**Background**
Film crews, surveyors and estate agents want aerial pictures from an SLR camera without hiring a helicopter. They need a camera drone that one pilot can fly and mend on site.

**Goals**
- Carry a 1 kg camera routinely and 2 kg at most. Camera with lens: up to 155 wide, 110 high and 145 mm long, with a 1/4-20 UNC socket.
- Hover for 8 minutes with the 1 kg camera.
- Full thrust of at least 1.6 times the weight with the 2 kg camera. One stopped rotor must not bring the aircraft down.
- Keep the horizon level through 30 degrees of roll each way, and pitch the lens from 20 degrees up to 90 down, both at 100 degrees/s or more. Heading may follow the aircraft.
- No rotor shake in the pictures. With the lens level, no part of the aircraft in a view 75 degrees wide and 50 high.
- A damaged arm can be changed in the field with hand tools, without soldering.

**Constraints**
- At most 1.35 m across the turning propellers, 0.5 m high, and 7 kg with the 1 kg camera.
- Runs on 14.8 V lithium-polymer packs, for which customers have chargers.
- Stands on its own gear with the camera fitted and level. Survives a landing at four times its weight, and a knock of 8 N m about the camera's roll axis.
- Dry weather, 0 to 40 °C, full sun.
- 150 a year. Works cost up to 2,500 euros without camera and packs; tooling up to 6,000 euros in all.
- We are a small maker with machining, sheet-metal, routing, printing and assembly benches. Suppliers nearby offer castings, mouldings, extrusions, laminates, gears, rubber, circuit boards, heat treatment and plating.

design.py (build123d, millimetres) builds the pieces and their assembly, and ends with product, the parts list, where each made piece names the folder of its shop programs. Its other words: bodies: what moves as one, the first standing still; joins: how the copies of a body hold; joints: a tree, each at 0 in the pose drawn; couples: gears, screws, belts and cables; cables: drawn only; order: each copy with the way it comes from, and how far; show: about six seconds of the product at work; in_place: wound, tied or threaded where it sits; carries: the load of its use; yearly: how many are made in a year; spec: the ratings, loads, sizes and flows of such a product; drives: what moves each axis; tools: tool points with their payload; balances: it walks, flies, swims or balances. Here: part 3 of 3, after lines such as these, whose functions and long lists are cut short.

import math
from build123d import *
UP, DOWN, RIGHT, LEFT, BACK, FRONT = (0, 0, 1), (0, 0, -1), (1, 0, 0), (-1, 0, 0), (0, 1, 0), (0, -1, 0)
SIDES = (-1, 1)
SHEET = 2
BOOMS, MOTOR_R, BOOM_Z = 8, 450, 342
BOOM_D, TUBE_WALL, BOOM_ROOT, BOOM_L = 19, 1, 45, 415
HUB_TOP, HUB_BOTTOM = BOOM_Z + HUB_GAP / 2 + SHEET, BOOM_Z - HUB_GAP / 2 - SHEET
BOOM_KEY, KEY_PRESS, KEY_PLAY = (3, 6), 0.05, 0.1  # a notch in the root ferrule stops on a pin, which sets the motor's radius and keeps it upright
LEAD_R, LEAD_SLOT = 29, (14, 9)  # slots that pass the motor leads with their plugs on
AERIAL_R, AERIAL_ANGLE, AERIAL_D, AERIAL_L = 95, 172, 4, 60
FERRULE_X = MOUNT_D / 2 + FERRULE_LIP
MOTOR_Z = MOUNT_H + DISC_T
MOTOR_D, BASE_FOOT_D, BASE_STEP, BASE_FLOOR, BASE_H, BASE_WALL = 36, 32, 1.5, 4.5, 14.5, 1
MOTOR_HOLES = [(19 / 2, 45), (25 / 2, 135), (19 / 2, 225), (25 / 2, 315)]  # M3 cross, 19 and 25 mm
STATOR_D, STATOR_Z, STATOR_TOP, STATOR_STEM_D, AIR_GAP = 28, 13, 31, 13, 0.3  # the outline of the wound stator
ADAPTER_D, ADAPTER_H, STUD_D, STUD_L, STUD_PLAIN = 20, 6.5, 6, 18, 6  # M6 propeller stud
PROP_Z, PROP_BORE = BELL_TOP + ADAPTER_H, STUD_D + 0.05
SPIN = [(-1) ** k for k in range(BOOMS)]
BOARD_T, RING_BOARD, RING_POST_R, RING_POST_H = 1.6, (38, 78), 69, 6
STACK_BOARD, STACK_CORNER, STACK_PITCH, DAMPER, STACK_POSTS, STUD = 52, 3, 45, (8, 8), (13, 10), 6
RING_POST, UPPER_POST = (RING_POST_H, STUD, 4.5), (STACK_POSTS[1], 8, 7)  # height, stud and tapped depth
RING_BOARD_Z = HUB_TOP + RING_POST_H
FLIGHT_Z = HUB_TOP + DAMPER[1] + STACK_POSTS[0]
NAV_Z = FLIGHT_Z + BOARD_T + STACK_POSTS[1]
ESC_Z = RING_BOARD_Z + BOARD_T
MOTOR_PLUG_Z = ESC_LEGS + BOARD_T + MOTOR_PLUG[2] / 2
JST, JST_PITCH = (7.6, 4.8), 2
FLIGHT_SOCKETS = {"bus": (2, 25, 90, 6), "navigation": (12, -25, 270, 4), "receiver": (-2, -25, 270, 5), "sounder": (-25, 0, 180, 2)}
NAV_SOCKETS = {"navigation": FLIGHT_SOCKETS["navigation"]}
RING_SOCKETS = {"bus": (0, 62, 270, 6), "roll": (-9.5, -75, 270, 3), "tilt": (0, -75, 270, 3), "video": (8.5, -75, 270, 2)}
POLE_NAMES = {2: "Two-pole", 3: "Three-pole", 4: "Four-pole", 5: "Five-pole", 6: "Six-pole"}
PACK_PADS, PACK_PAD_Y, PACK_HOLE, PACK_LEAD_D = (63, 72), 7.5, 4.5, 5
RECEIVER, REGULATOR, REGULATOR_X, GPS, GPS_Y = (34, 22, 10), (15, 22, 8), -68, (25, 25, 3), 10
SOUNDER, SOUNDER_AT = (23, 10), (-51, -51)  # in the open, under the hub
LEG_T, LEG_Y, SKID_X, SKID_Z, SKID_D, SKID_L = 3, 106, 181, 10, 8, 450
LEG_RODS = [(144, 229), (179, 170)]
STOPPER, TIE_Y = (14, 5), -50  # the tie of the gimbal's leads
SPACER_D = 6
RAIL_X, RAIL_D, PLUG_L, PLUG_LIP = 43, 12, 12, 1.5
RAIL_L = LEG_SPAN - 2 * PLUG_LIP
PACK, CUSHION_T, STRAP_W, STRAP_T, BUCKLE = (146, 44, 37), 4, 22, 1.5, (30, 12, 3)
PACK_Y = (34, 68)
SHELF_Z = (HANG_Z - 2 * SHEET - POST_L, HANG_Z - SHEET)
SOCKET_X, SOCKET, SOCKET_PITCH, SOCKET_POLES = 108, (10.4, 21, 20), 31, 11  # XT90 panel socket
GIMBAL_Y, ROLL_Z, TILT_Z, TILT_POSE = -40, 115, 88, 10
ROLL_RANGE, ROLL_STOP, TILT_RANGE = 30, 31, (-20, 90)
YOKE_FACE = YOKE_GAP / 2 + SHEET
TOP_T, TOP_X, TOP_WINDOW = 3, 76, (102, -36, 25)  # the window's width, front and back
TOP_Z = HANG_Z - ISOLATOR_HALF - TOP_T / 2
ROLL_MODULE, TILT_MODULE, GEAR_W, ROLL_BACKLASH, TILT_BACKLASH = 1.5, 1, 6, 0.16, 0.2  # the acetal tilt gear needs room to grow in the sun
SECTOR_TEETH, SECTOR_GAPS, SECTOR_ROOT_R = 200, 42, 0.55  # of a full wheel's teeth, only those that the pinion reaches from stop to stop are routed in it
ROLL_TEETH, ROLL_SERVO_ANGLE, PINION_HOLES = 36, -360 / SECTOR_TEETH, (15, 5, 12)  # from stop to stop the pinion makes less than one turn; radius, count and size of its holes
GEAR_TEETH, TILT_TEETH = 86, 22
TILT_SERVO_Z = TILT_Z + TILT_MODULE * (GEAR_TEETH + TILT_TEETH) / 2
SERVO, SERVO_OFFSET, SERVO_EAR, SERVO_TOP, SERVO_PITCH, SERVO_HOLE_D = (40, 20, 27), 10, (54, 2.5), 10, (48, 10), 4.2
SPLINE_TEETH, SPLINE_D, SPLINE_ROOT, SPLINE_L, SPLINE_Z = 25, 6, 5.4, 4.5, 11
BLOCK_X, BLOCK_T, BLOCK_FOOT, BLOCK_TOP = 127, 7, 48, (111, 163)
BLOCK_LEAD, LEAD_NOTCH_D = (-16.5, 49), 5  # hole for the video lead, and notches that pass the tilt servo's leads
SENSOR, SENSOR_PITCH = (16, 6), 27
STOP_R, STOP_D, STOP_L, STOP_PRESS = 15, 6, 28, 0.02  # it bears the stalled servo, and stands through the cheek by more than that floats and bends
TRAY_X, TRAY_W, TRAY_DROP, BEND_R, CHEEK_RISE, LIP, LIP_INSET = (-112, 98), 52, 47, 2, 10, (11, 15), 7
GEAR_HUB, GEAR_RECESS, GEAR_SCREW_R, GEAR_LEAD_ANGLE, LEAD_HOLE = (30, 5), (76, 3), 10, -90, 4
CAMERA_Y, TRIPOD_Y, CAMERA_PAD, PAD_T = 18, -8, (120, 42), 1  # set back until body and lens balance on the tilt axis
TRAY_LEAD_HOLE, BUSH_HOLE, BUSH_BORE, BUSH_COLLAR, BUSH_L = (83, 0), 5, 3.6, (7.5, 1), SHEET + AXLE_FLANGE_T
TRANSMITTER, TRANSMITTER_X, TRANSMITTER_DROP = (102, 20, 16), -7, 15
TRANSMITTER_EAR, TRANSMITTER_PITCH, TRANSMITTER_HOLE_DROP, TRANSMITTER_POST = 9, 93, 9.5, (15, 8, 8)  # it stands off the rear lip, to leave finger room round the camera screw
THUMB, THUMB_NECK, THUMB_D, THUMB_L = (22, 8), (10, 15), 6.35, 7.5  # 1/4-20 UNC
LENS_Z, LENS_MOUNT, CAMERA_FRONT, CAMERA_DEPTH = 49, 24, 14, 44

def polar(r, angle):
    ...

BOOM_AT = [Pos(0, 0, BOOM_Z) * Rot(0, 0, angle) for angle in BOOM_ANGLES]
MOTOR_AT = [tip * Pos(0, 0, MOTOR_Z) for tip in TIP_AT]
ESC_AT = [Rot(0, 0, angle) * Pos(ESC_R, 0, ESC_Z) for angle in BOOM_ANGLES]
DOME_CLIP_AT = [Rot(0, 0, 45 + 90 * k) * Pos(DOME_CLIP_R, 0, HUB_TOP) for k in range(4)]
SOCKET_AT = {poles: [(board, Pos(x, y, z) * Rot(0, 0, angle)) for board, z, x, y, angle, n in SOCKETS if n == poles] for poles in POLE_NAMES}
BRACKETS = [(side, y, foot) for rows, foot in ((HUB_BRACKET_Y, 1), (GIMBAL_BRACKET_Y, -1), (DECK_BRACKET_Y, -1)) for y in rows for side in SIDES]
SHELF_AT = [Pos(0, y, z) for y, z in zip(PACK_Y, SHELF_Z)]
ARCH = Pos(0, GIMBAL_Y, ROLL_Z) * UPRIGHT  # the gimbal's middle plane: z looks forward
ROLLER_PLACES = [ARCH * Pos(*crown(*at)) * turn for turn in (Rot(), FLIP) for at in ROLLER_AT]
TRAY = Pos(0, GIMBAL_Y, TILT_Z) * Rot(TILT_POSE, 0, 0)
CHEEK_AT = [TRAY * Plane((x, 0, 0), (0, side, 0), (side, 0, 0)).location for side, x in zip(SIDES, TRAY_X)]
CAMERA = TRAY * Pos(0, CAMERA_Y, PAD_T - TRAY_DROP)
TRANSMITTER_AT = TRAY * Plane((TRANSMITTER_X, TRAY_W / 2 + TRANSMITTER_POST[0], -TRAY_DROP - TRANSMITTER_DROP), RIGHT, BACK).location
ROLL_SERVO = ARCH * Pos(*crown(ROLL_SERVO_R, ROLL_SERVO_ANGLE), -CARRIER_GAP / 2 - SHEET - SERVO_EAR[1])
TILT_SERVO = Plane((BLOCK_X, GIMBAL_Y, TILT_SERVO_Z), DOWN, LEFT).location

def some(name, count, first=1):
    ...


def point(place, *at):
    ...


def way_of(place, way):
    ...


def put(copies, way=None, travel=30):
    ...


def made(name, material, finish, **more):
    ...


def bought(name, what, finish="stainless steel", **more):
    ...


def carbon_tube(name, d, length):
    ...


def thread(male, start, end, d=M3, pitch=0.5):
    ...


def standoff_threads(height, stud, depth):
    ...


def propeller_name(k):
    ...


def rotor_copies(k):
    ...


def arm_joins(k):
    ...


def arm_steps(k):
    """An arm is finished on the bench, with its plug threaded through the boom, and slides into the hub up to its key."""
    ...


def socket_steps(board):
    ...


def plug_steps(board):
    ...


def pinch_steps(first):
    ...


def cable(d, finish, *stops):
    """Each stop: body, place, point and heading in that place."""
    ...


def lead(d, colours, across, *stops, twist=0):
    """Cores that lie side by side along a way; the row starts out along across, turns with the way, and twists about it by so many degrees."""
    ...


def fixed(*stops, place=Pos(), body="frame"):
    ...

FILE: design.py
def motor_lead(k, y):
    bend, tip, out, plug_z = 3 * MOTOR_LEAD_D + 0.3, MOTOR_R + FERRULE_X, MOTOR_Z + BASE_FLOOR + 2.5, ESC_Z + MOTOR_PLUG_Z - BOOM_Z
    coil = MOTOR_R + (STATOR_D + STATOR_STEM_D) / 4
    return cable(MOTOR_LEAD_D, "black", *fixed(
        ((coil, y, out + bend), DOWN), ((coil + bend, y, out), RIGHT), ((tip, y, out), RIGHT), ((tip + bend, y, out - bend), DOWN), ((tip + bend, y, bend), DOWN), ((tip, y, 0), LEFT),
        ((LEAD_R + bend, y, 0), LEFT), ((LEAD_R, y, bend), UP), ((LEAD_R, y, plug_z - bend), UP), ((LEAD_R + bend, y, plug_z), RIGHT), place=BOOM_AT[k]))


def pack_leads(side, colour):
    y, plug_end, socket_end, bend = side * SOCKET_POLES / 2, SHEET - SOCKET[2] / 2 - 10, SHEET + SOCKET[2] / 2, 3 * PACK_LEAD_D + 1
    tails = [cable(PACK_LEAD_D, colour, *fixed(((PACK[0] / 2, y, plug_end - bend), RIGHT), ((SOCKET_X - bend, y, plug_end - bend), RIGHT), ((SOCKET_X, y, plug_end), UP), place=at)) for at in SHELF_AT]
    foot = HUB_BOTTOM - 8 + 4 * side
    rise = [[((x, side * PACK_PAD_Y, z), UP) for z in (foot, RING_BOARD_Z)] for x in PACK_PADS]
    lower = cable(PACK_LEAD_D, colour, *fixed(((SOCKET_X, PACK_Y[0] + y, SHELF_Z[0] + socket_end), UP), ((96, 10 + y, 276), (-0.45, -0.35, 0.8)), *rise[1]))
    upper = cable(PACK_LEAD_D, colour, *fixed(((SOCKET_X, PACK_Y[1] + y, SHELF_Z[1] + socket_end), UP), ((SOCKET_X - 14, PACK_Y[1] + y - 8, SHELF_Z[1] + socket_end + bend), (-0.87, -0.5, 0)),
                                              ((PACK_PADS[0], side * PACK_PAD_Y + bend, foot - bend), FRONT), *rise[0]))
    return [*tails, lower, upper]


def mouth(sockets, z, name, outward=1):
    x, y, angle, _ = sockets[name]
    return "frame", Pos(x, y, z + BOARD_T + JST[1] / 2) * Rot(0, 0, angle), (2, 0, 0), (outward, 0, 0)


def roll_loop(layer):
    """Down to the tie on the lower leg rod, and from there in a hanging loop that lets the yoke roll; the second layer lies on the first."""
    (rod_x, rod_z), y, lift = LEG_RODS[1], TIE_Y + 6 + 4 * layer, (CORE_D + 0.1) * (layer - 0.5)
    x, z = rod_x - SPACER_D / 2 - 1.6 * CORE_D, rod_z + lift
    return [*fixed(((98 + 4 * layer, GIMBAL_Y + 6 * layer, 264), (0.6, -0.3, -0.75)), ((147 - 4 * layer, TIE_Y - 6, 209), (0.6, 0, -0.8)), ((x, TIE_Y - 8 + lift, rod_z + 6), DOWN),
                   ((x, TIE_Y - 2, z), BACK), ((x, y - 5, z), BACK), ((x, y, z - 5), DOWN), ((x, y, 130), DOWN)),
            *fixed(((167, y, 112), LEFT), ((159, y, 128), UP), body="yoke")]


def through_hub(name):
    """From a socket at the distribution board's front rim down through both hub plates."""
    x, y = RING_SOCKETS[name][0], -RING_BOARD[1] - 4
    return [mouth(RING_SOCKETS, RING_BOARD_Z, name), *fixed(((x, y, RING_LEAD_Z - 5), DOWN), ((x, y, HUB_BOTTOM - 3), DOWN))]


def over_top_plate(layer):
    """Under the right rail, to the top plate's right edge."""
    y, z = GIMBAL_Y - 18 + 6 * layer, TOP_Z + TOP_T + 4
    return fixed(((RAIL_X - 8, y, z), RIGHT), ((TOP_X, y + 6, z), (0.9, 0.3, -0.2)))


CORE_D, MOTOR_LEAD_D, SERVO_CORES, PAIR = 1.2, 2.4, ("orange", "red", "black"), ("red", "black")
RING_LEAD_Z, FLIGHT_LEAD_Z, NAV_LEAD_Z = (z + BOARD_T + JST[1] / 2 for z in (RING_BOARD_Z, FLIGHT_Z, NAV_Z))
VIDEO_Y, VIDEO_Z = GIMBAL_Y + BLOCK_LEAD[0], TILT_Z + BLOCK_LEAD[1]
AERIAL_XY = polar(AERIAL_R, AERIAL_ANGLE)
LAMINATE, ALLOY, NYLON, ACETAL = "G10 laminate", "aluminium 6061-T6", "PA6-GF30", "acetal (POM)"
CARBON_DENSITY = 1.55  # g/cm3
CARBON, BLUE, BLACK, BLACK_METAL = "#2b2c2e plastic", "#272848 plastic", "black plastic", "black anodised"
M3_BUTTONS = {5: ("Board screw",), 6: ("Socket screw",), 8: ("Foot screw", "Post screw", "Stack screw", "Yoke screw", "Beam screw", "Tilt servo screw", "Sensor screw", "Transmitter screw"),
              10: ("Leg screw", "Top screw", "Roll servo screw", "Roll pinion screw"), 12: ("Pinch screw", "Gear screw", "Tilt pinion screw", "Sector screw"),
              16: ("Roller screw", "Clip screw"), 20: ("Isolator screw",)}
MOTOR_UNIT = "brushless outrunner motor 2814, 750 rpm/V, 14.8 V, 25 A, 370 W, balanced, with M6 propeller adapter"
ROLL_UNIT = "brushless servo 40 x 20 with absolute magnetic encoder, 360 deg of travel, 6 V, 1 N m, 0.09 s/60 deg"
# The tilt servo turns without stops and has no sensor of its own: the tilt sensor on the right axle closes its loop
TILT_UNIT = "brushless servo 40 x 20 for an external potentiometer, 6 V, 1 N m, 0.09 s/60 deg"
TILT_BEARING_UNIT = "self-aligning ball bearing 126, 6 x 19 x 6"
SENSOR_UNIT, CAMERA_UNIT = "hollow-shaft potentiometer 5 kOhm, 6 mm D bore", "DSLR camera with wide-angle zoom lens and hood"
SPLINE_THREAD = [thread(False, (0, 0, SPLINE_Z + SPLINE_L), (0, 0, SPLINE_Z + SPLINE_L - 9))]

product = {
    "name": "Octocopter camera drone",
    "yearly": 150,
    "pieces": {
        **made("Hub plate", LAMINATE, CARBON), **made("Root ferrule", "PA6", BLACK), **made("Boom clamp", ALLOY, BLACK_METAL), **made("Motor mount", NYLON, BLACK),
        **made("Motor disc", ALLOY, "aluminium"),
        **made("Boom ferrule", "PA6", "#cfcfca plastic"), **made("Mount sleeve", ALLOY, "aluminium"), **made("Lead grommet", "rubber EPDM", "black rubber"), **made("Dome pad", "rubber EPDM", "black rubber"),
        **made("Dome", "PC", "clear"), **made("Dome clip", "PA12", BLACK), **made("Aerial tube", "PC", "clear"),
        **made("Distribution board", "FR4", "green"), **made("Flight board", "FR4", "red"), **made("Navigation board", "FR4", "red"),
        **made("Rail plug", ALLOY, "aluminium"), **made("Rail bracket", ALLOY, BLACK_METAL),
        **made("Leg arch", LAMINATE, "#38393b plastic"), **made("Leg rod", ALLOY, BLACK_METAL), **made("Skid stopper", "rubber EPDM", "black rubber"),
        **made("Battery deck", LAMINATE, CARBON), **made("Battery tray", LAMINATE, CARBON), **made("Battery post", ALLOY, BLACK_METAL), **made("Battery pad", "fabric", "black fabric"),
        **made("Top plate", LAMINATE, BLUE), **made("Front carrier", LAMINATE, BLUE), **made("Rear carrier", LAMINATE, BLUE), **made("Yoke plate", LAMINATE, BLUE),
        **made("Carrier beam", ALLOY, BLACK_METAL), **made("Isolator sleeve", ALLOY, "aluminium"),
        **made("Roller axle", ALLOY, BLACK_METAL), **made("Roller sleeve", ALLOY, "aluminium"), **made("Yoke spacer", ALLOY, BLACK_METAL), **made("Sector spacer", ALLOY, BLACK_METAL),
        **made("Roll sector", LAMINATE, "#d8cfb4 plastic"), **made("Tilt gear", ACETAL, BLACK),
        **made("Left block", ALLOY, BLACK_METAL), **made("Right block", ALLOY, BLACK_METAL), **made("Left axle", "aluminium 7075-T6", "aluminium"), **made("Right axle", "aluminium 7075-T6", "aluminium"),
        **made("Camera tray", "aluminium 5052-H32", "#23253a anodised"), **made("Camera pad", "rubber EPDM", "black rubber"),

        **carbon_tube("Boom", BOOM_D, BOOM_L), **carbon_tube("Rail", RAIL_D, RAIL_L), **carbon_tube("Skid", SKID_D, SKID_L),
        **bought("Motor base", MOTOR_UNIT, BLACK_METAL, material="aluminium", grams=62, threads=[thread(False, (*polar(*hole), 0), (*polar(*hole), BASE_FLOOR)) for hole in MOTOR_HOLES]),
        **bought("Bell", MOTOR_UNIT, BLACK_METAL, material="aluminium", grams=35, threads=[thread(True, (0, 0, PROP_Z + STUD_PLAIN), (0, 0, PROP_Z + STUD_L), STUD_D, 1)]),
        **bought("Flux ring", MOTOR_UNIT, "nickel", material="steel", grams=20),
        **bought("Propeller", "propeller 12 x 4.5 inch, 6 mm bore, balanced", "#33353a plastic", material=NYLON, grams=19),
        **bought("Pusher propeller", "pusher propeller 12 x 4.5 inch, 6 mm bore, balanced", "#33353a plastic", material=NYLON, grams=19),
        **bought("Tilt bearing outer", TILT_BEARING_UNIT, material="steel", grams=7), **bought("Tilt bearing inner", TILT_BEARING_UNIT, material="steel", grams=2),
        **bought("Roller outer", "flanged ball bearing F623ZZ 3 x 10 x 4", material="steel", grams=1.4), **bought("Roller inner", "flanged ball bearing F623ZZ 3 x 10 x 4", material="steel", grams=0.4),
        **bought("Axle clip", "DIN6799 5", flexible=True),
        **bought("Hub screw", "ISO4762 M3x8"), **bought("Mount screw", "ISO4762 M3x30"), **bought("Motor screw", "ISO10642 M3x10"), **bought("Clamp screw", "ISO4762 M3x12"),
        **bought("Axle screw", "ISO7380 M4x8"), **{name: {"bought": f"ISO7380 M3x{length}", "finish": "stainless steel"} for length, names in M3_BUTTONS.items() for name in names},
        **bought("Transmitter nut", "ISO10511 M3"), **bought("Clip nut", "ISO10511 M3"), **bought("Roll servo nut", "ISO10511 M3"), **bought("Sector nut", "ISO10511 M3"), **bought("Board nut", "ISO10511 M3"),
        **bought("Prop nut", "ISO7040 M6"), **bought("Prop washer", "ISO7089 M6"), **bought("Pinion washer", "large washer ISO 7093, 3.2 x 9 x 0.8", material="stainless steel"), **bought("Stop pin", f"ISO2338 {STOP_D}x{STOP_L}"),
        **bought("Mount washer", "ISO7089 M3"), **bought("Axle washer", "ISO7089 M4"), **bought("Boom key", f"ISO2338 {BOOM_KEY[0]}x{BOOM_KEY[1]}"),
        **bought("Transmitter standoff", f"aluminium standoff M3 x {TRANSMITTER_POST[0]}, male and female", BLACK_METAL, material="aluminium", threads=standoff_threads(*TRANSMITTER_POST)),
        **bought("Board standoff", f"aluminium standoff M3 x {RING_POST_H}, male and female", BLACK_METAL, material="aluminium", threads=standoff_threads(*RING_POST)),
        **bought("Lower standoff", f"nylon standoff M3 x {STACK_POSTS[0]}, tapped through", BLACK, material="PA6", threads=[thread(False, (0, 0, 0), (0, 0, STACK_POSTS[0]))]),
        **bought("Upper standoff", f"nylon standoff M3 x {STACK_POSTS[1]}, male and female", BLACK, material="PA6", threads=standoff_threads(*UPPER_POST)),
        **bought("Board damper", "rubber bobbin mount 8 x 8, two steel M3 studs", "black rubber", material="rubber NR", grams=1.5,
                 threads=[thread(True, (0, 0, 0), (0, 0, -STUD)), thread(True, (0, 0, DAMPER[1]), (0, 0, DAMPER[1] + STUD))]),
        **bought("Isolator", "half of a two-piece silicone isolator bush 12 x 5, 20 Shore A, for an 8 mm hole", "black rubber", material="silicone"),
        **bought("Speed controller", "brushless speed controller 35 A, 4S, I2C, current limit set to 25 A, with heat sinks and MR30 socket", "#1d5a34 plastic", material="FR4", grams=14),
        **bought("Motor plug", "MR30 three-pole plug 30 A", "yellow plastic", material="PA6", grams=1.6),
        **bought("Servo regulator", "step-down regulator module 14.8 V to 6 V 5 A", "blue plastic", material="FR4", grams=8),
        **bought("Receiver", "2.4 GHz receiver 5 V with sum signal and serial telemetry", BLACK, material="ABS", grams=12),
        **bought("Sounder", "piezo sounder 23 mm, 3 to 20 V 15 mA, 100 dB at 30 cm", BLACK, material="ABS", grams=4),
        **bought("GPS module", "GPS receiver module 3.3 V with patch aerial", "#c9b79c plastic", material="ceramic", grams=14),
        **bought("Video transmitter", "5.8 GHz video transmitter with converter and screw terminals, 14.8 V 4 W", BLACK, material="ABS", grams=45),
        **{f"{name} {part}": {"bought": f"JST PH {poles}-pole {part} 2 A", "finish": "white plastic", "material": "PA6"} for poles, name in POLE_NAMES.items() for part in ("socket", "plug")},
        **{name: {"bought": f"rubber cable bush for a {BUSH_HOLE} mm hole, {length} long", "finish": "black rubber", "material": "rubber EPDM"} for name, length in (("Cable bush", BUSH_L), ("Block bush", BLOCK_T))},
        **bought("Cable tie", "nylon cable tie 2.5 mm", BLACK, material="PA6", flexible=True),
        **bought("Battery", "lithium-polymer pack 4S 14.8 V 5000 mAh 30C, with balance lead", "#c8c8bc plastic", material="lithium-polymer", grams=490),
        **bought("Battery strap", "non-slip cinch strap 22 mm, with buckle", "black fabric", material="fabric", grams=7),
        **bought("Battery socket", "XT90 panel socket 90 A, with brass M3 nuts", "yellow plastic", material="PA6", grams=9,
                 threads=[thread(False, (0, side * SOCKET_PITCH / 2, 0), (0, side * SOCKET_PITCH / 2, 4)) for side in SIDES]),
        **bought("Battery plug", "XT90 plug 90 A", "yellow plastic", material="PA6", grams=7),
        **bought("Roll servo", ROLL_UNIT, BLACK, material="PA6", grams=54), **bought("Roll servo output", ROLL_UNIT, material="steel", grams=4, threads=SPLINE_THREAD),
        **bought("Tilt servo", TILT_UNIT, BLACK, material="PA6", grams=54), **bought("Tilt servo output", TILT_UNIT, material="steel", grams=4, threads=SPLINE_THREAD),
        **bought("Roll pinion", f"servo spur gear, module {ROLL_MODULE}, {ROLL_TEETH} teeth, 25-tooth spline", BLACK_METAL, material="aluminium"),
        **bought("Tilt pinion", f"servo spur gear, module {TILT_MODULE}, {TILT_TEETH} teeth, 25-tooth spline", "brass", material="brass"),
        **bought("Tilt sensor", SENSOR_UNIT, "#d0562c plastic", material="PA6", grams=4), **bought("Sensor rotor", SENSOR_UNIT, "white plastic", material=ACETAL, grams=0.5),
        **bought("Camera screw", "camera thumb screw 1/4-20 UNC", "aluminium", material="aluminium", grams=12, threads=[thread(True, (0, 0, 0), (0, 0, -THUMB_L), THUMB_D, 1.27)]),
        **bought("Camera body", CAMERA_UNIT, "#1c1c1d plastic", material="PC", grams=620, threads=[thread(False, (0, TRIPOD_Y, 0), (0, TRIPOD_Y, 6), THUMB_D, 1.27)]),
        **bought("Lens", CAMERA_UNIT, "#242322 plastic", material="PC", grams=355), **bought("Lens glass", CAMERA_UNIT, "#0f3a44 paint", material="glass", grams=25),
    },
    "bodies": {
        "frame": ["Hub plate-1"],
        **{f"rotor {k + 1}": rotor_copies(k) for k in range(BOOMS)},
        "yoke": [*some("Yoke plate", 2), "Roll sector-1", *some("Sector spacer", 4), *some("Sector screw", 5), "Sector nut-1", *some("Yoke spacer", 3), *some("Yoke screw", 22), "Left block-1", "Right block-1",
                 "Stop pin-1", "Block bush-1", *some("Tilt bearing outer", 2), "Tilt servo-1", *some("Tilt servo screw", 4), "Tilt sensor-1", *some("Sensor screw", 2)],
        "tray": ["Camera tray-1", "Left axle-1", "Right axle-1", *some("Axle screw", 2), *some("Axle washer", 2), "Axle clip-1", *some("Tilt bearing inner", 2), "Tilt gear-1", *some("Gear screw", 3), "Sensor rotor-1",
                 *some("Cable bush", 2), "Camera pad-1", "Video transmitter-1", *some("Transmitter standoff", 2), *some("Transmitter nut", 2), *some("Transmitter screw", 2),
                 "Camera screw-1", "Camera body-1", "Lens-1", "Lens glass-1"],
        "roll pinion": ["Roll servo output-1", "Roll pinion-1", "Pinion washer-1", "Roll pinion screw-1"],
        "tilt pinion": ["Tilt servo output-1", "Tilt pinion-1", "Pinion washer-2", "Tilt pinion screw-1"],
        **{f"roller {k + 1}": [f"Roller outer-{k + 1}"] for k in range(len(ROLLER_PLACES))},
    },
    # Screws that go into metal without a locknut are set with threadlocker; in nylon and acetal they engage two diameters
    # The pinch screws of boom clamps and rail brackets are tightened to 0.4 N m: an M3's full torque would bend the collars and crush the carbon tubes
    # Ferrules and rail plugs are abraded, primed and bonded with toughened epoxy, which seals the carbon's cut ends; it and the tubes' lacquer keep carbon off aluminium
    # A boom's two ferrules cure in a jig whose pins hold notch and peg holes in one plane, at their distance
    # The gimbal comes off whole: by its four isolator screws, three plugs and the cable tie
    "joins": [
        *[join for k in range(BOOMS) for join in arm_joins(k)],
        *[[f"Rail plug-{k + 1}", f"Rail-{k // 2 + 1}", "glue"] for k in range(4)],
        *[[f"Rail bracket-{k + 1}", f"Rail-{k % 2 + 1}", "clamp"] for k in range(len(BRACKETS))],
        *[[f"Skid stopper-{k + 1}", f"Skid-{k % 2 + 1}", "press"] for k in range(8)],
        *[[f"{name} socket-{k + 1}", board, "solder"] for poles, name in POLE_NAMES.items() for k, (board, _) in enumerate(SOCKET_AT[poles])],
        *[[f"{name} plug-{k + 1}", f"{name} socket-{k + 1}", "press"] for poles, name in POLE_NAMES.items() for k in range(len(SOCKET_AT[poles]))],
        *[join for n, shelf in ((1, "Battery tray-1"), (2, "Battery deck-1")) for join in (
            [f"Battery pad-{n}", shelf, "glue"], [f"Battery strap-{n}", f"Battery-{n}", "tie"], [f"Battery strap-{n}", shelf, "tie"], [f"Battery plug-{n}", f"Battery socket-{n}", "press"])],
        ["Servo regulator-1", "Distribution board-1", "solder"], ["GPS module-1", "Navigation board-1", "solder"], ["Receiver-1", "Hub plate-2", "glue"], ["Aerial tube-1", "Hub plate-2", "glue"],
        ["Sounder-1", "Hub plate-1", "glue"], *[[f"Lead grommet-{n}", f"Hub plate-{n}", "glue"] for n in (1, 2)], *[[pad, "Hub plate-2", "glue"] for pad in some("Dome pad", 4)],
        ["Stop pin-1", "Left block-1", "press"], ["Block bush-1", "Right block-1", "press"], ["Cable tie-1", "Leg rod-4", "tie"],
        ["Tilt bearing outer-1", "Left block-1", "press"], ["Tilt bearing outer-2", "Right block-1", "press"], ["Tilt bearing inner-1", "Left axle-1", "press"], ["Tilt bearing inner-2", "Right axle-1", "press"],
        *[[bush, "Camera tray-1", "press"] for bush in some("Cable bush", 2)], ["Camera pad-1", "Camera tray-1", "glue"], ["Axle clip-1", "Right axle-1", "snap"], ["Sensor rotor-1", "Right axle-1", "press"],
    ],
    # The gimbal has its whole range in the air; on the ground it is parked level, as the lens or the yoke's tips would reach below the skids
    "joints": [
        *[{"name": f"rotor {k + 1}", "type": "hinge", "on": "frame", "moves": f"rotor {k + 1}", "at": point(at, 0, 0, STATOR_TOP / 2), "axis": UP} for k, at in enumerate(MOTOR_AT)],
        {"name": "roll", "type": "hinge", "on": "frame", "moves": "yoke", "at": point(ARCH), "axis": BACK, "range": [-ROLL_RANGE, ROLL_RANGE]},
        {"name": "tilt", "type": "hinge", "on": "yoke", "moves": "tray", "at": point(TRAY), "axis": RIGHT, "range": [angle - TILT_POSE for angle in TILT_RANGE]},
        {"name": "roll pinion", "type": "hinge", "on": "frame", "moves": "roll pinion", "at": point(ROLL_SERVO, 0, 0, SERVO_TOP), "axis": BACK},
        {"name": "tilt pinion", "type": "hinge", "on": "yoke", "moves": "tilt pinion", "at": point(TILT_SERVO, 0, 0, SERVO_TOP), "axis": RIGHT},
        *[{"name": f"roller {k + 1}", "type": "hinge", "on": "frame", "moves": f"roller {k + 1}", "at": point(at, 0, 0, YOKE_FACE - 1), "axis": BACK} for k, at in enumerate(ROLLER_PLACES)],
    ],
    "couples": [
        {"follows": "roll pinion", "drive": "roll", "ratio": -SECTOR_TEETH / ROLL_TEETH, "between": ["Roll pinion-1", "Roll sector-1"]},
        {"follows": "tilt pinion", "drive": "tilt", "ratio": -GEAR_TEETH / TILT_TEETH, "between": ["Tilt pinion-1", "Tilt gear-1"]},
        *[{"follows": f"roller {k + 1}", "drive": "roll", "friction": True, "between": [f"Roller outer-{k + 1}", f"Yoke plate-{k // 4 + 1}"]} for k in range(len(ROLLER_PLACES))],
    ],
    # Rotors: 0.0127 N m/A at 20 A and at the controllers' limit of 25 A; 16 N of thrust take 0.28 N m at 7,400 rpm, and a hover at 6.1 kg, with leads, 0.13 N m at 5,100 rpm
    # Servos: 1 N m stalled, 0.35 N m lasting, 660 deg/s, through gears of 85% efficiency
    "drives": [
        *[{"joint": f"rotor {k + 1}", "by": [f"Motor base-{k + 1}", f"Bell-{k + 1}"], "rated": 0.25, "peak": 0.32, "speed": 48000} for k in range(BOOMS)],
        {"joint": "roll", "by": ["Roll servo-1", "Roll servo output-1"], "rated": 1.6, "peak": 4.5, "speed": 120},
        {"joint": "tilt", "by": ["Tilt servo-1", "Tilt servo output-1"], "rated": 1.2, "peak": 3.3, "speed": 165},
    ],
    "carries": [{"on": ["Camera tray-1"], "newtons": 20}],
    "tools": [{"on": "Camera tray-1", "at": point(CAMERA, 0, TRIPOD_Y, LENS_Z), "payload_kg": 2}],
    "balances": True,
    # 14.8 V: two packs, charged and plugged in as a pair, 53 A in a hover, 160 A at full thrust and 200 A for seconds; an XT90 plug (90 A, 120 A in bursts) and 6 mm2 silicone leads each
    #   to the distribution board. Pulling the plugs cuts all drives; disarming by radio stops the rotors
    #   Packs and rotors have no cut-out or fuse, which would drop the aircraft: the flight board sends the voltage to the pilot's radio, and switches the sounder when it is low
    #   rotors 1 to 8: speed controllers of 35 A soldered on that board, each limiting its current to 25 A, commanded over I2C; an MR30 plug and three 1.5 mm2 silicone leads each, inside the boom
    #   flight board, 0.1 A, 2 A fuse: six-pole bus lead, with I2C and the two servo pulses; sounder by a two-pole lead
    #   video transmitter, 0.3 A, 2 A fuse: two-pole lead through roll and tilt, whose bare end threads the bushes and goes into screw terminals; it takes the camera's video by a short lead
    # 6 V: servo regulator, 5 A, behind a 4 A fuse on the distribution board; from there a 2 A fuse and a three-pole lead to each servo, 2 A stalled; the tilt sensor's lead goes to the tilt servo
    # 5 V and 3.3 V: regulators on the flight board, 0.2 A; gyros, accelerometer and barometer on it, on a bus of their own; receiver and telemetry by a five-pole lead;
    #   compass and GPS on the navigation board, by a four-pole lead
    # Leads between boards join poles of the same number, red on the supply and black on its return; the bus lead's sockets face each other, so it makes half a turn
    "cables": [
        *[motor_lead(k, side * (MOTOR_LEAD_D + 0.1)) for k in range(BOOMS) for side in (-1, 0, 1)],
        *pack_leads(1, "red"), *pack_leads(-1, "black"),
        *lead(CORE_D, PAIR + 4 * ("grey",), LEFT, mouth(RING_SOCKETS, RING_BOARD_Z, "bus"), *fixed(((1, 43.5, (RING_LEAD_Z + FLIGHT_LEAD_Z) / 2), (0.1, -0.75, 0.65))),
              mouth(FLIGHT_SOCKETS, FLIGHT_Z, "bus", -1), twist=180),
        *lead(CORE_D, PAIR + 2 * ("grey",), RIGHT, mouth(FLIGHT_SOCKETS, FLIGHT_Z, "navigation"), *fixed(((12, -33, (FLIGHT_LEAD_Z + NAV_LEAD_Z) / 2), UP)), mouth(NAV_SOCKETS, NAV_Z, "navigation", -1)),
        *lead(CORE_D, ("grey", *PAIR, "grey", "grey"), RIGHT, *fixed(((-2, -RECEIVER[1] / 2, HUB_TOP + 5), FRONT), ((-2, -27, HUB_TOP + 5), FRONT), ((-2, -35, HUB_TOP + 15), UP)), mouth(FLIGHT_SOCKETS, FLIGHT_Z, "receiver", -1)),
        *lead(CORE_D, PAIR, FRONT, mouth(FLIGHT_SOCKETS, FLIGHT_Z, "sounder"),
              *fixed(((-33, -1, FLIGHT_LEAD_Z - 8), DOWN), ((-39, -2.2, HUB_TOP + 4), LEFT), ((-57, -2.2, HUB_TOP + 4), LEFT), ((-62, -2.2, HUB_TOP - 1), DOWN), ((-62, -2.2, HUB_BOTTOM - 1), DOWN),
                     ((SOUNDER_AT[0] - 15, SOUNDER_AT[1] + 15, HUB_BOTTOM - 7), (0.5, -0.85, 0)), ((SOUNDER_AT[0] - 8, SOUNDER_AT[1] + 8, HUB_BOTTOM - 5), (0.7, -0.7, 0)))),
        cable(1.1, "grey", *fixed(((-RECEIVER[0] / 2, 0, HUB_TOP + 4), LEFT), ((-72, 0, HUB_TOP + 4), LEFT), ((-77, 0, HUB_TOP - 1), DOWN), ((-77, 0, HUB_BOTTOM - 2), DOWN),
                                  ((-86, 7, HUB_BOTTOM - 11), (-0.8, 0.6, 0)), ((*AERIAL_XY, HUB_BOTTOM - 2), UP), ((*AERIAL_XY, HUB_BOTTOM + AERIAL_L - 5), UP))),
        *lead(CORE_D, SERVO_CORES, RIGHT, *through_hub("roll"), *fixed(((-4, -70, 315), (0.5, 0.85, 0)), ((28, -30, 314), BACK), ((28, -4, 313), BACK)),
              *fixed(((38, 0, -16), (0.3, -0.9, -0.3)), ((SERVO_OFFSET + SERVO[0] / 2, -6, -22), LEFT), place=ROLL_SERVO)),
        *lead(CORE_D, SERVO_CORES, RIGHT, *through_hub("tilt"), *over_top_plate(0), *roll_loop(0),
              *fixed(((159, GIMBAL_Y, 158), UP), ((153, GIMBAL_Y, 165), LEFT), ((147, GIMBAL_Y, TILT_SERVO_Z + SERVO_OFFSET), DOWN), body="yoke")),
        *lead(CORE_D, PAIR, RIGHT, *through_hub("video"), *over_top_plate(1), *roll_loop(1),
              *fixed(((158, VIDEO_Y + 3, 143), (0, -0.5, 0.85)), ((151, VIDEO_Y, 150), LEFT), ((139, VIDEO_Y, VIDEO_Z), LEFT), ((BLOCK_X - 2, VIDEO_Y, VIDEO_Z), LEFT),
                     ((120, VIDEO_Y, VIDEO_Z - 6), DOWN), ((120, VIDEO_Y - 1, TILT_Z), DOWN), body="yoke"),
              *fixed(((119, -8, -17), (-0.3, 0.85, -0.4)), ((111, 0, -GEAR_SCREW_R), LEFT), ((TRAY_X[1] - 4, 0, -GEAR_SCREW_R), LEFT), ((TRAY_LEAD_HOLE[0], 0, -GEAR_SCREW_R - 8), DOWN),
                     ((*TRAY_LEAD_HOLE, -TRAY_DROP - BUSH_L), DOWN), ((TRAY_LEAD_HOLE[0] - 7, 14, -TRAY_DROP - 19), (-0.45, 0.9, 0)), place=TRAY, body="tray"),
              *fixed(((TRANSMITTER[0] / 2 - TRANSMITTER_EAR, 5, 10), LEFT), place=TRANSMITTER_AT, body="tray")),
        *lead(CORE_D, ("black", "red", "black"), BACK, *fixed(((BLOCK_X + BLOCK_T + SENSOR[1] + 1, GIMBAL_Y, TILT_Z + 12), RIGHT), ((147, GIMBAL_Y, TILT_SERVO_Z + SERVO_OFFSET - SERVO[0]), UP), body="yoke")),
        cable(2.5, "black", *fixed(((0, CAMERA_DEPTH - CAMERA_FRONT, 6), BACK), ((0, 50, -5), DOWN), place=CAMERA, body="tray"), *fixed(((-TRANSMITTER_X, 0, TRANSMITTER[2]), DOWN), place=TRANSMITTER_AT, body="tray")),
    ],
    "order": [
        {"group": "tray", "steps": [
            put("Camera tray-1"), put("Left axle-1", LEFT), put("Right axle-1", RIGHT), put("Tilt gear-1", RIGHT, 60), put(some("Gear screw", 3), LEFT),
            put("Axle washer-1", RIGHT), put("Axle screw-1", RIGHT), put("Axle washer-2", LEFT), put("Axle screw-2", LEFT), put("Cable bush-1", LEFT), put(["Cable bush-2", "Camera pad-1"], way_of(TRAY, UP), 100),
            put(some("Transmitter standoff", 2), way_of(TRAY, BACK)), {"put": some("Transmitter nut", 2), "path": [way_of(TRAY, (0, -8, 0)), way_of(TRAY, (0, 0, -20))]},
            put("Video transmitter-1", way_of(TRAY, BACK)), put(some("Transmitter screw", 2), way_of(TRAY, BACK))]},
        {"group": "left end", "steps": [put("Left block-1"), put(["Tilt bearing outer-1", "Tilt bearing inner-1"], RIGHT, 10), put("Stop pin-1", RIGHT)]},
        {"group": "right end", "steps": [
            put("Right block-1"), put("Block bush-1", RIGHT), put(["Tilt bearing outer-2", "Tilt bearing inner-2"], RIGHT, 10), put(["Tilt servo-1", "Tilt servo output-1"], LEFT, 40), put(some("Tilt servo screw", 4), LEFT),
            put("Tilt pinion-1", LEFT), put("Pinion washer-2", LEFT), put("Tilt pinion screw-1", LEFT)]},
        {"group": "yoke", "steps": [
            put("@tray"), put("@left end", LEFT, 40), put("@right end", RIGHT, 50), put("Axle clip-1", way_of(CHEEK_AT[1], LEFT)), put(["Tilt sensor-1", "Sensor rotor-1"], RIGHT), put(some("Sensor screw", 2), RIGHT),
            put("Yoke plate-2", BACK, 100), put(some("Yoke spacer", 3), FRONT, 80), put(some("Yoke screw", 9), BACK), put("Roll sector-1", UP, 170), put(some("Sector spacer", 4), FRONT, 80),
            put("Sector nut-1", RIGHT), put(some("Sector screw", 5), BACK), put("Yoke plate-1", FRONT, 50), put(some("Yoke screw", 13, 10), FRONT)]},
        {"group": "hanger", "steps": [
            put("Top plate-1"), put(some("Isolator", 4), UP), put(some("Isolator", 4, 5), DOWN), put(some("Isolator sleeve", 4), UP), put(some("Isolator sleeve", 4, 5), DOWN)]},

        {"group": "gimbal", "steps": [
            put("Rear carrier-1"), put(some("Carrier beam", 2), FRONT), put(some("Beam screw", 2, 3), BACK),
            put(some("Roller screw", 4, 5), BACK), put(some("Roller sleeve", 4, 5), FRONT), *[put([f"Roller inner-{n}", f"Roller outer-{n}"], FRONT) for n in range(5, 9)], put(some("Roller axle", 4), FRONT),
            put("@yoke", FRONT, 120),
            {"group": "front carrier", "steps": [put("Front carrier-1"), put(some("Roller screw", 4), FRONT), put(some("Roller sleeve", 4), BACK),
                                                 *[put([f"Roller inner-{n}", f"Roller outer-{n}"], BACK) for n in range(1, 5)]]},
            put("@front carrier", FRONT, 50), put(some("Beam screw", 2), FRONT), put("@hanger", UP, 50), put(some("Top screw", 4), UP),
            put(["Roll servo-1", "Roll servo output-1"], BACK, 50), put(some("Roll servo screw", 4), BACK, 45), put(some("Roll servo nut", 4), FRONT),
            {"put": ["Roll pinion-1"], "path": [[0, -12, 0], [0, 0, 60]]}, put("Pinion washer-1", FRONT, 80), put("Roll pinion screw-1", FRONT, 90)]},
        {"group": "battery frame", "steps": [
            put("Battery deck-1"), put(some("Rail bracket", 4, 9), UP), put(some("Foot screw", 4, 5), DOWN), put("Battery socket-2", UP), put(some("Socket screw", 2, 3), DOWN), put("Battery pad-2", DOWN),
            put(some("Battery post", 4), DOWN), put(some("Post screw", 4), UP),
            {"group": "battery tray", "steps": [put("Battery tray-1"), put("Battery socket-1", UP), put(some("Socket screw", 2), DOWN), put("Battery pad-1", DOWN)]},
            put("@battery tray", DOWN), put(some("Post screw", 4, 5), DOWN)]},
        put("Hub plate-1"), put(some("Boom key", BOOMS) + ["Lead grommet-1"], UP), put(some("Rail bracket", 4) + ["Sounder-1"], DOWN), put(some("Foot screw", 4), UP),
        # The clamp screws stay a turn loose until the arms are in
        put(some("Boom clamp", 16), UP), put(some("Hub screw", 32), DOWN), put(some("Clamp screw", 16), UP),
        {"group": "top deck", "steps": [put("Hub plate-2"), put(some("Board standoff", 4) + some("Board damper", 4), UP), put(some("Board nut", 8), DOWN), put(["Receiver-1", "Lead grommet-2", *some("Dome pad", 4)], UP)]},
        put("@top deck", UP), put(some("Hub screw", 16, 33), UP), put("Aerial tube-1", UP, 70),
        put("@battery frame", DOWN, 60), put(some("Rail bracket", 4, 5), DOWN, 60),
        *[step for n in (1, 2) for step in ({"group": f"rail {n}", "steps": [put(f"Rail-{n}"), put(f"Rail plug-{2 * n - 1}", FRONT), put(f"Rail plug-{2 * n}", BACK)]}, put(f"@rail {n}", FRONT, 260))],
        *pinch_steps(1), *pinch_steps(5), *pinch_steps(9),
        put("Leg arch-2", BACK), put(some("Leg rod", 4), FRONT, 240), put(some("Leg screw", 6, 7), BACK), put("Leg arch-1", FRONT), put(some("Leg screw", 6), FRONT),
        *[{"put": [f"Skid stopper-{n}"], "from": [-1 if n % 2 else 1, 0, 0], "travel": 50} for n in range(1, 5)],
        put(some("Skid", 2), FRONT, 460), put(some("Skid stopper", 2, 5), FRONT, 140), put(some("Skid stopper", 2, 7), BACK, 140),
        *[step for k in range(BOOMS) for step in arm_steps(k)],
        {"put": ["@gimbal"], "path": [[0, 0, -55], [0, -250, 0]]}, put(some("Isolator screw", 4), DOWN),
        {"group": "power board", "steps": [put("Distribution board-1"), put(some("Speed controller", BOOMS) + ["Servo regulator-1"], UP), *socket_steps("Distribution board-1")]},
        put("@power board", UP), put(some("Board screw", 4), UP), *plug_steps("Distribution board-1"),
        *[{"put": [f"Motor plug-{k + 1}"], "path": [way_of(at, (-6.5, 0, 0)), [0, 0, 30]]} for k, at in enumerate(ESC_AT)],
        put(some("Lower standoff", 4), UP),
        {"group": "flight board", "steps": [put("Flight board-1"), *socket_steps("Flight board-1")]}, put("@flight board", UP), put(some("Upper standoff", 4), UP), *plug_steps("Flight board-1"),
        {"group": "navigation board", "steps": [put("Navigation board-1"), put("GPS module-1", UP), *socket_steps("Navigation board-1")]},
        put("@navigation board", UP), put(some("Stack screw", 4), UP), *plug_steps("Navigation board-1"),
        put("Dome-1", UP, 70), put(some("Dome clip", 4), UP, 100), put(some("Clip screw", 4), UP, 100),
        *[{"put": [f"Clip nut-{k + 1}"], "path": [[0, 0, -10], way_of(at, (30, 0, 0))]} for k, at in enumerate(DOME_CLIP_AT)],
        {"put": ["Battery-1"], "path": [[0, 0, -6], [0, 200, 0]]}, {"put": ["Battery-2"], "path": [[0, 0, -6], [-300, 0, 0]]}, {"put": some("Battery strap", 2) + ["Cable tie-1"], "in_place": "tied"},
        {"put": some("Battery plug", 2), "path": [[0, 0, -8], [120, 0, 0]]},
        {"put": ["Camera body-1", "Lens-1", "Lens glass-1"], "path": [way_of(TRAY, (0, 0, 2)), [0, -200, 0]]}, put("Camera screw-1", way_of(TRAY, DOWN)),
        put([propeller_name(k) for k in range(BOOMS)], UP), put(some("Prop washer", BOOMS), UP), put(some("Prop nut", BOOMS), UP),
    ],
    "show": [{"move": {**{f"rotor {k + 1}": spin * 1080 * (n + 1) for k, spin in enumerate(SPIN)}, "roll": roll, "tilt": tilt}, "seconds": 1.5, "steady": True}
             for n, (roll, tilt) in enumerate(((-15, -10), (15, -10), (0, -30), (0, 12)))],
    "spec": {"grams": 5100, "volts": 14.8, "watts": 790, "mates": [["Camera screw-1", "1/4-20"]],
             "loads": [{"on": "Bell-1", "newtons": 16, "way": UP}, {"joint": "tilt", "newton_metres": 3.3}, {"joint": "roll", "newton_metres": 8}]},
}
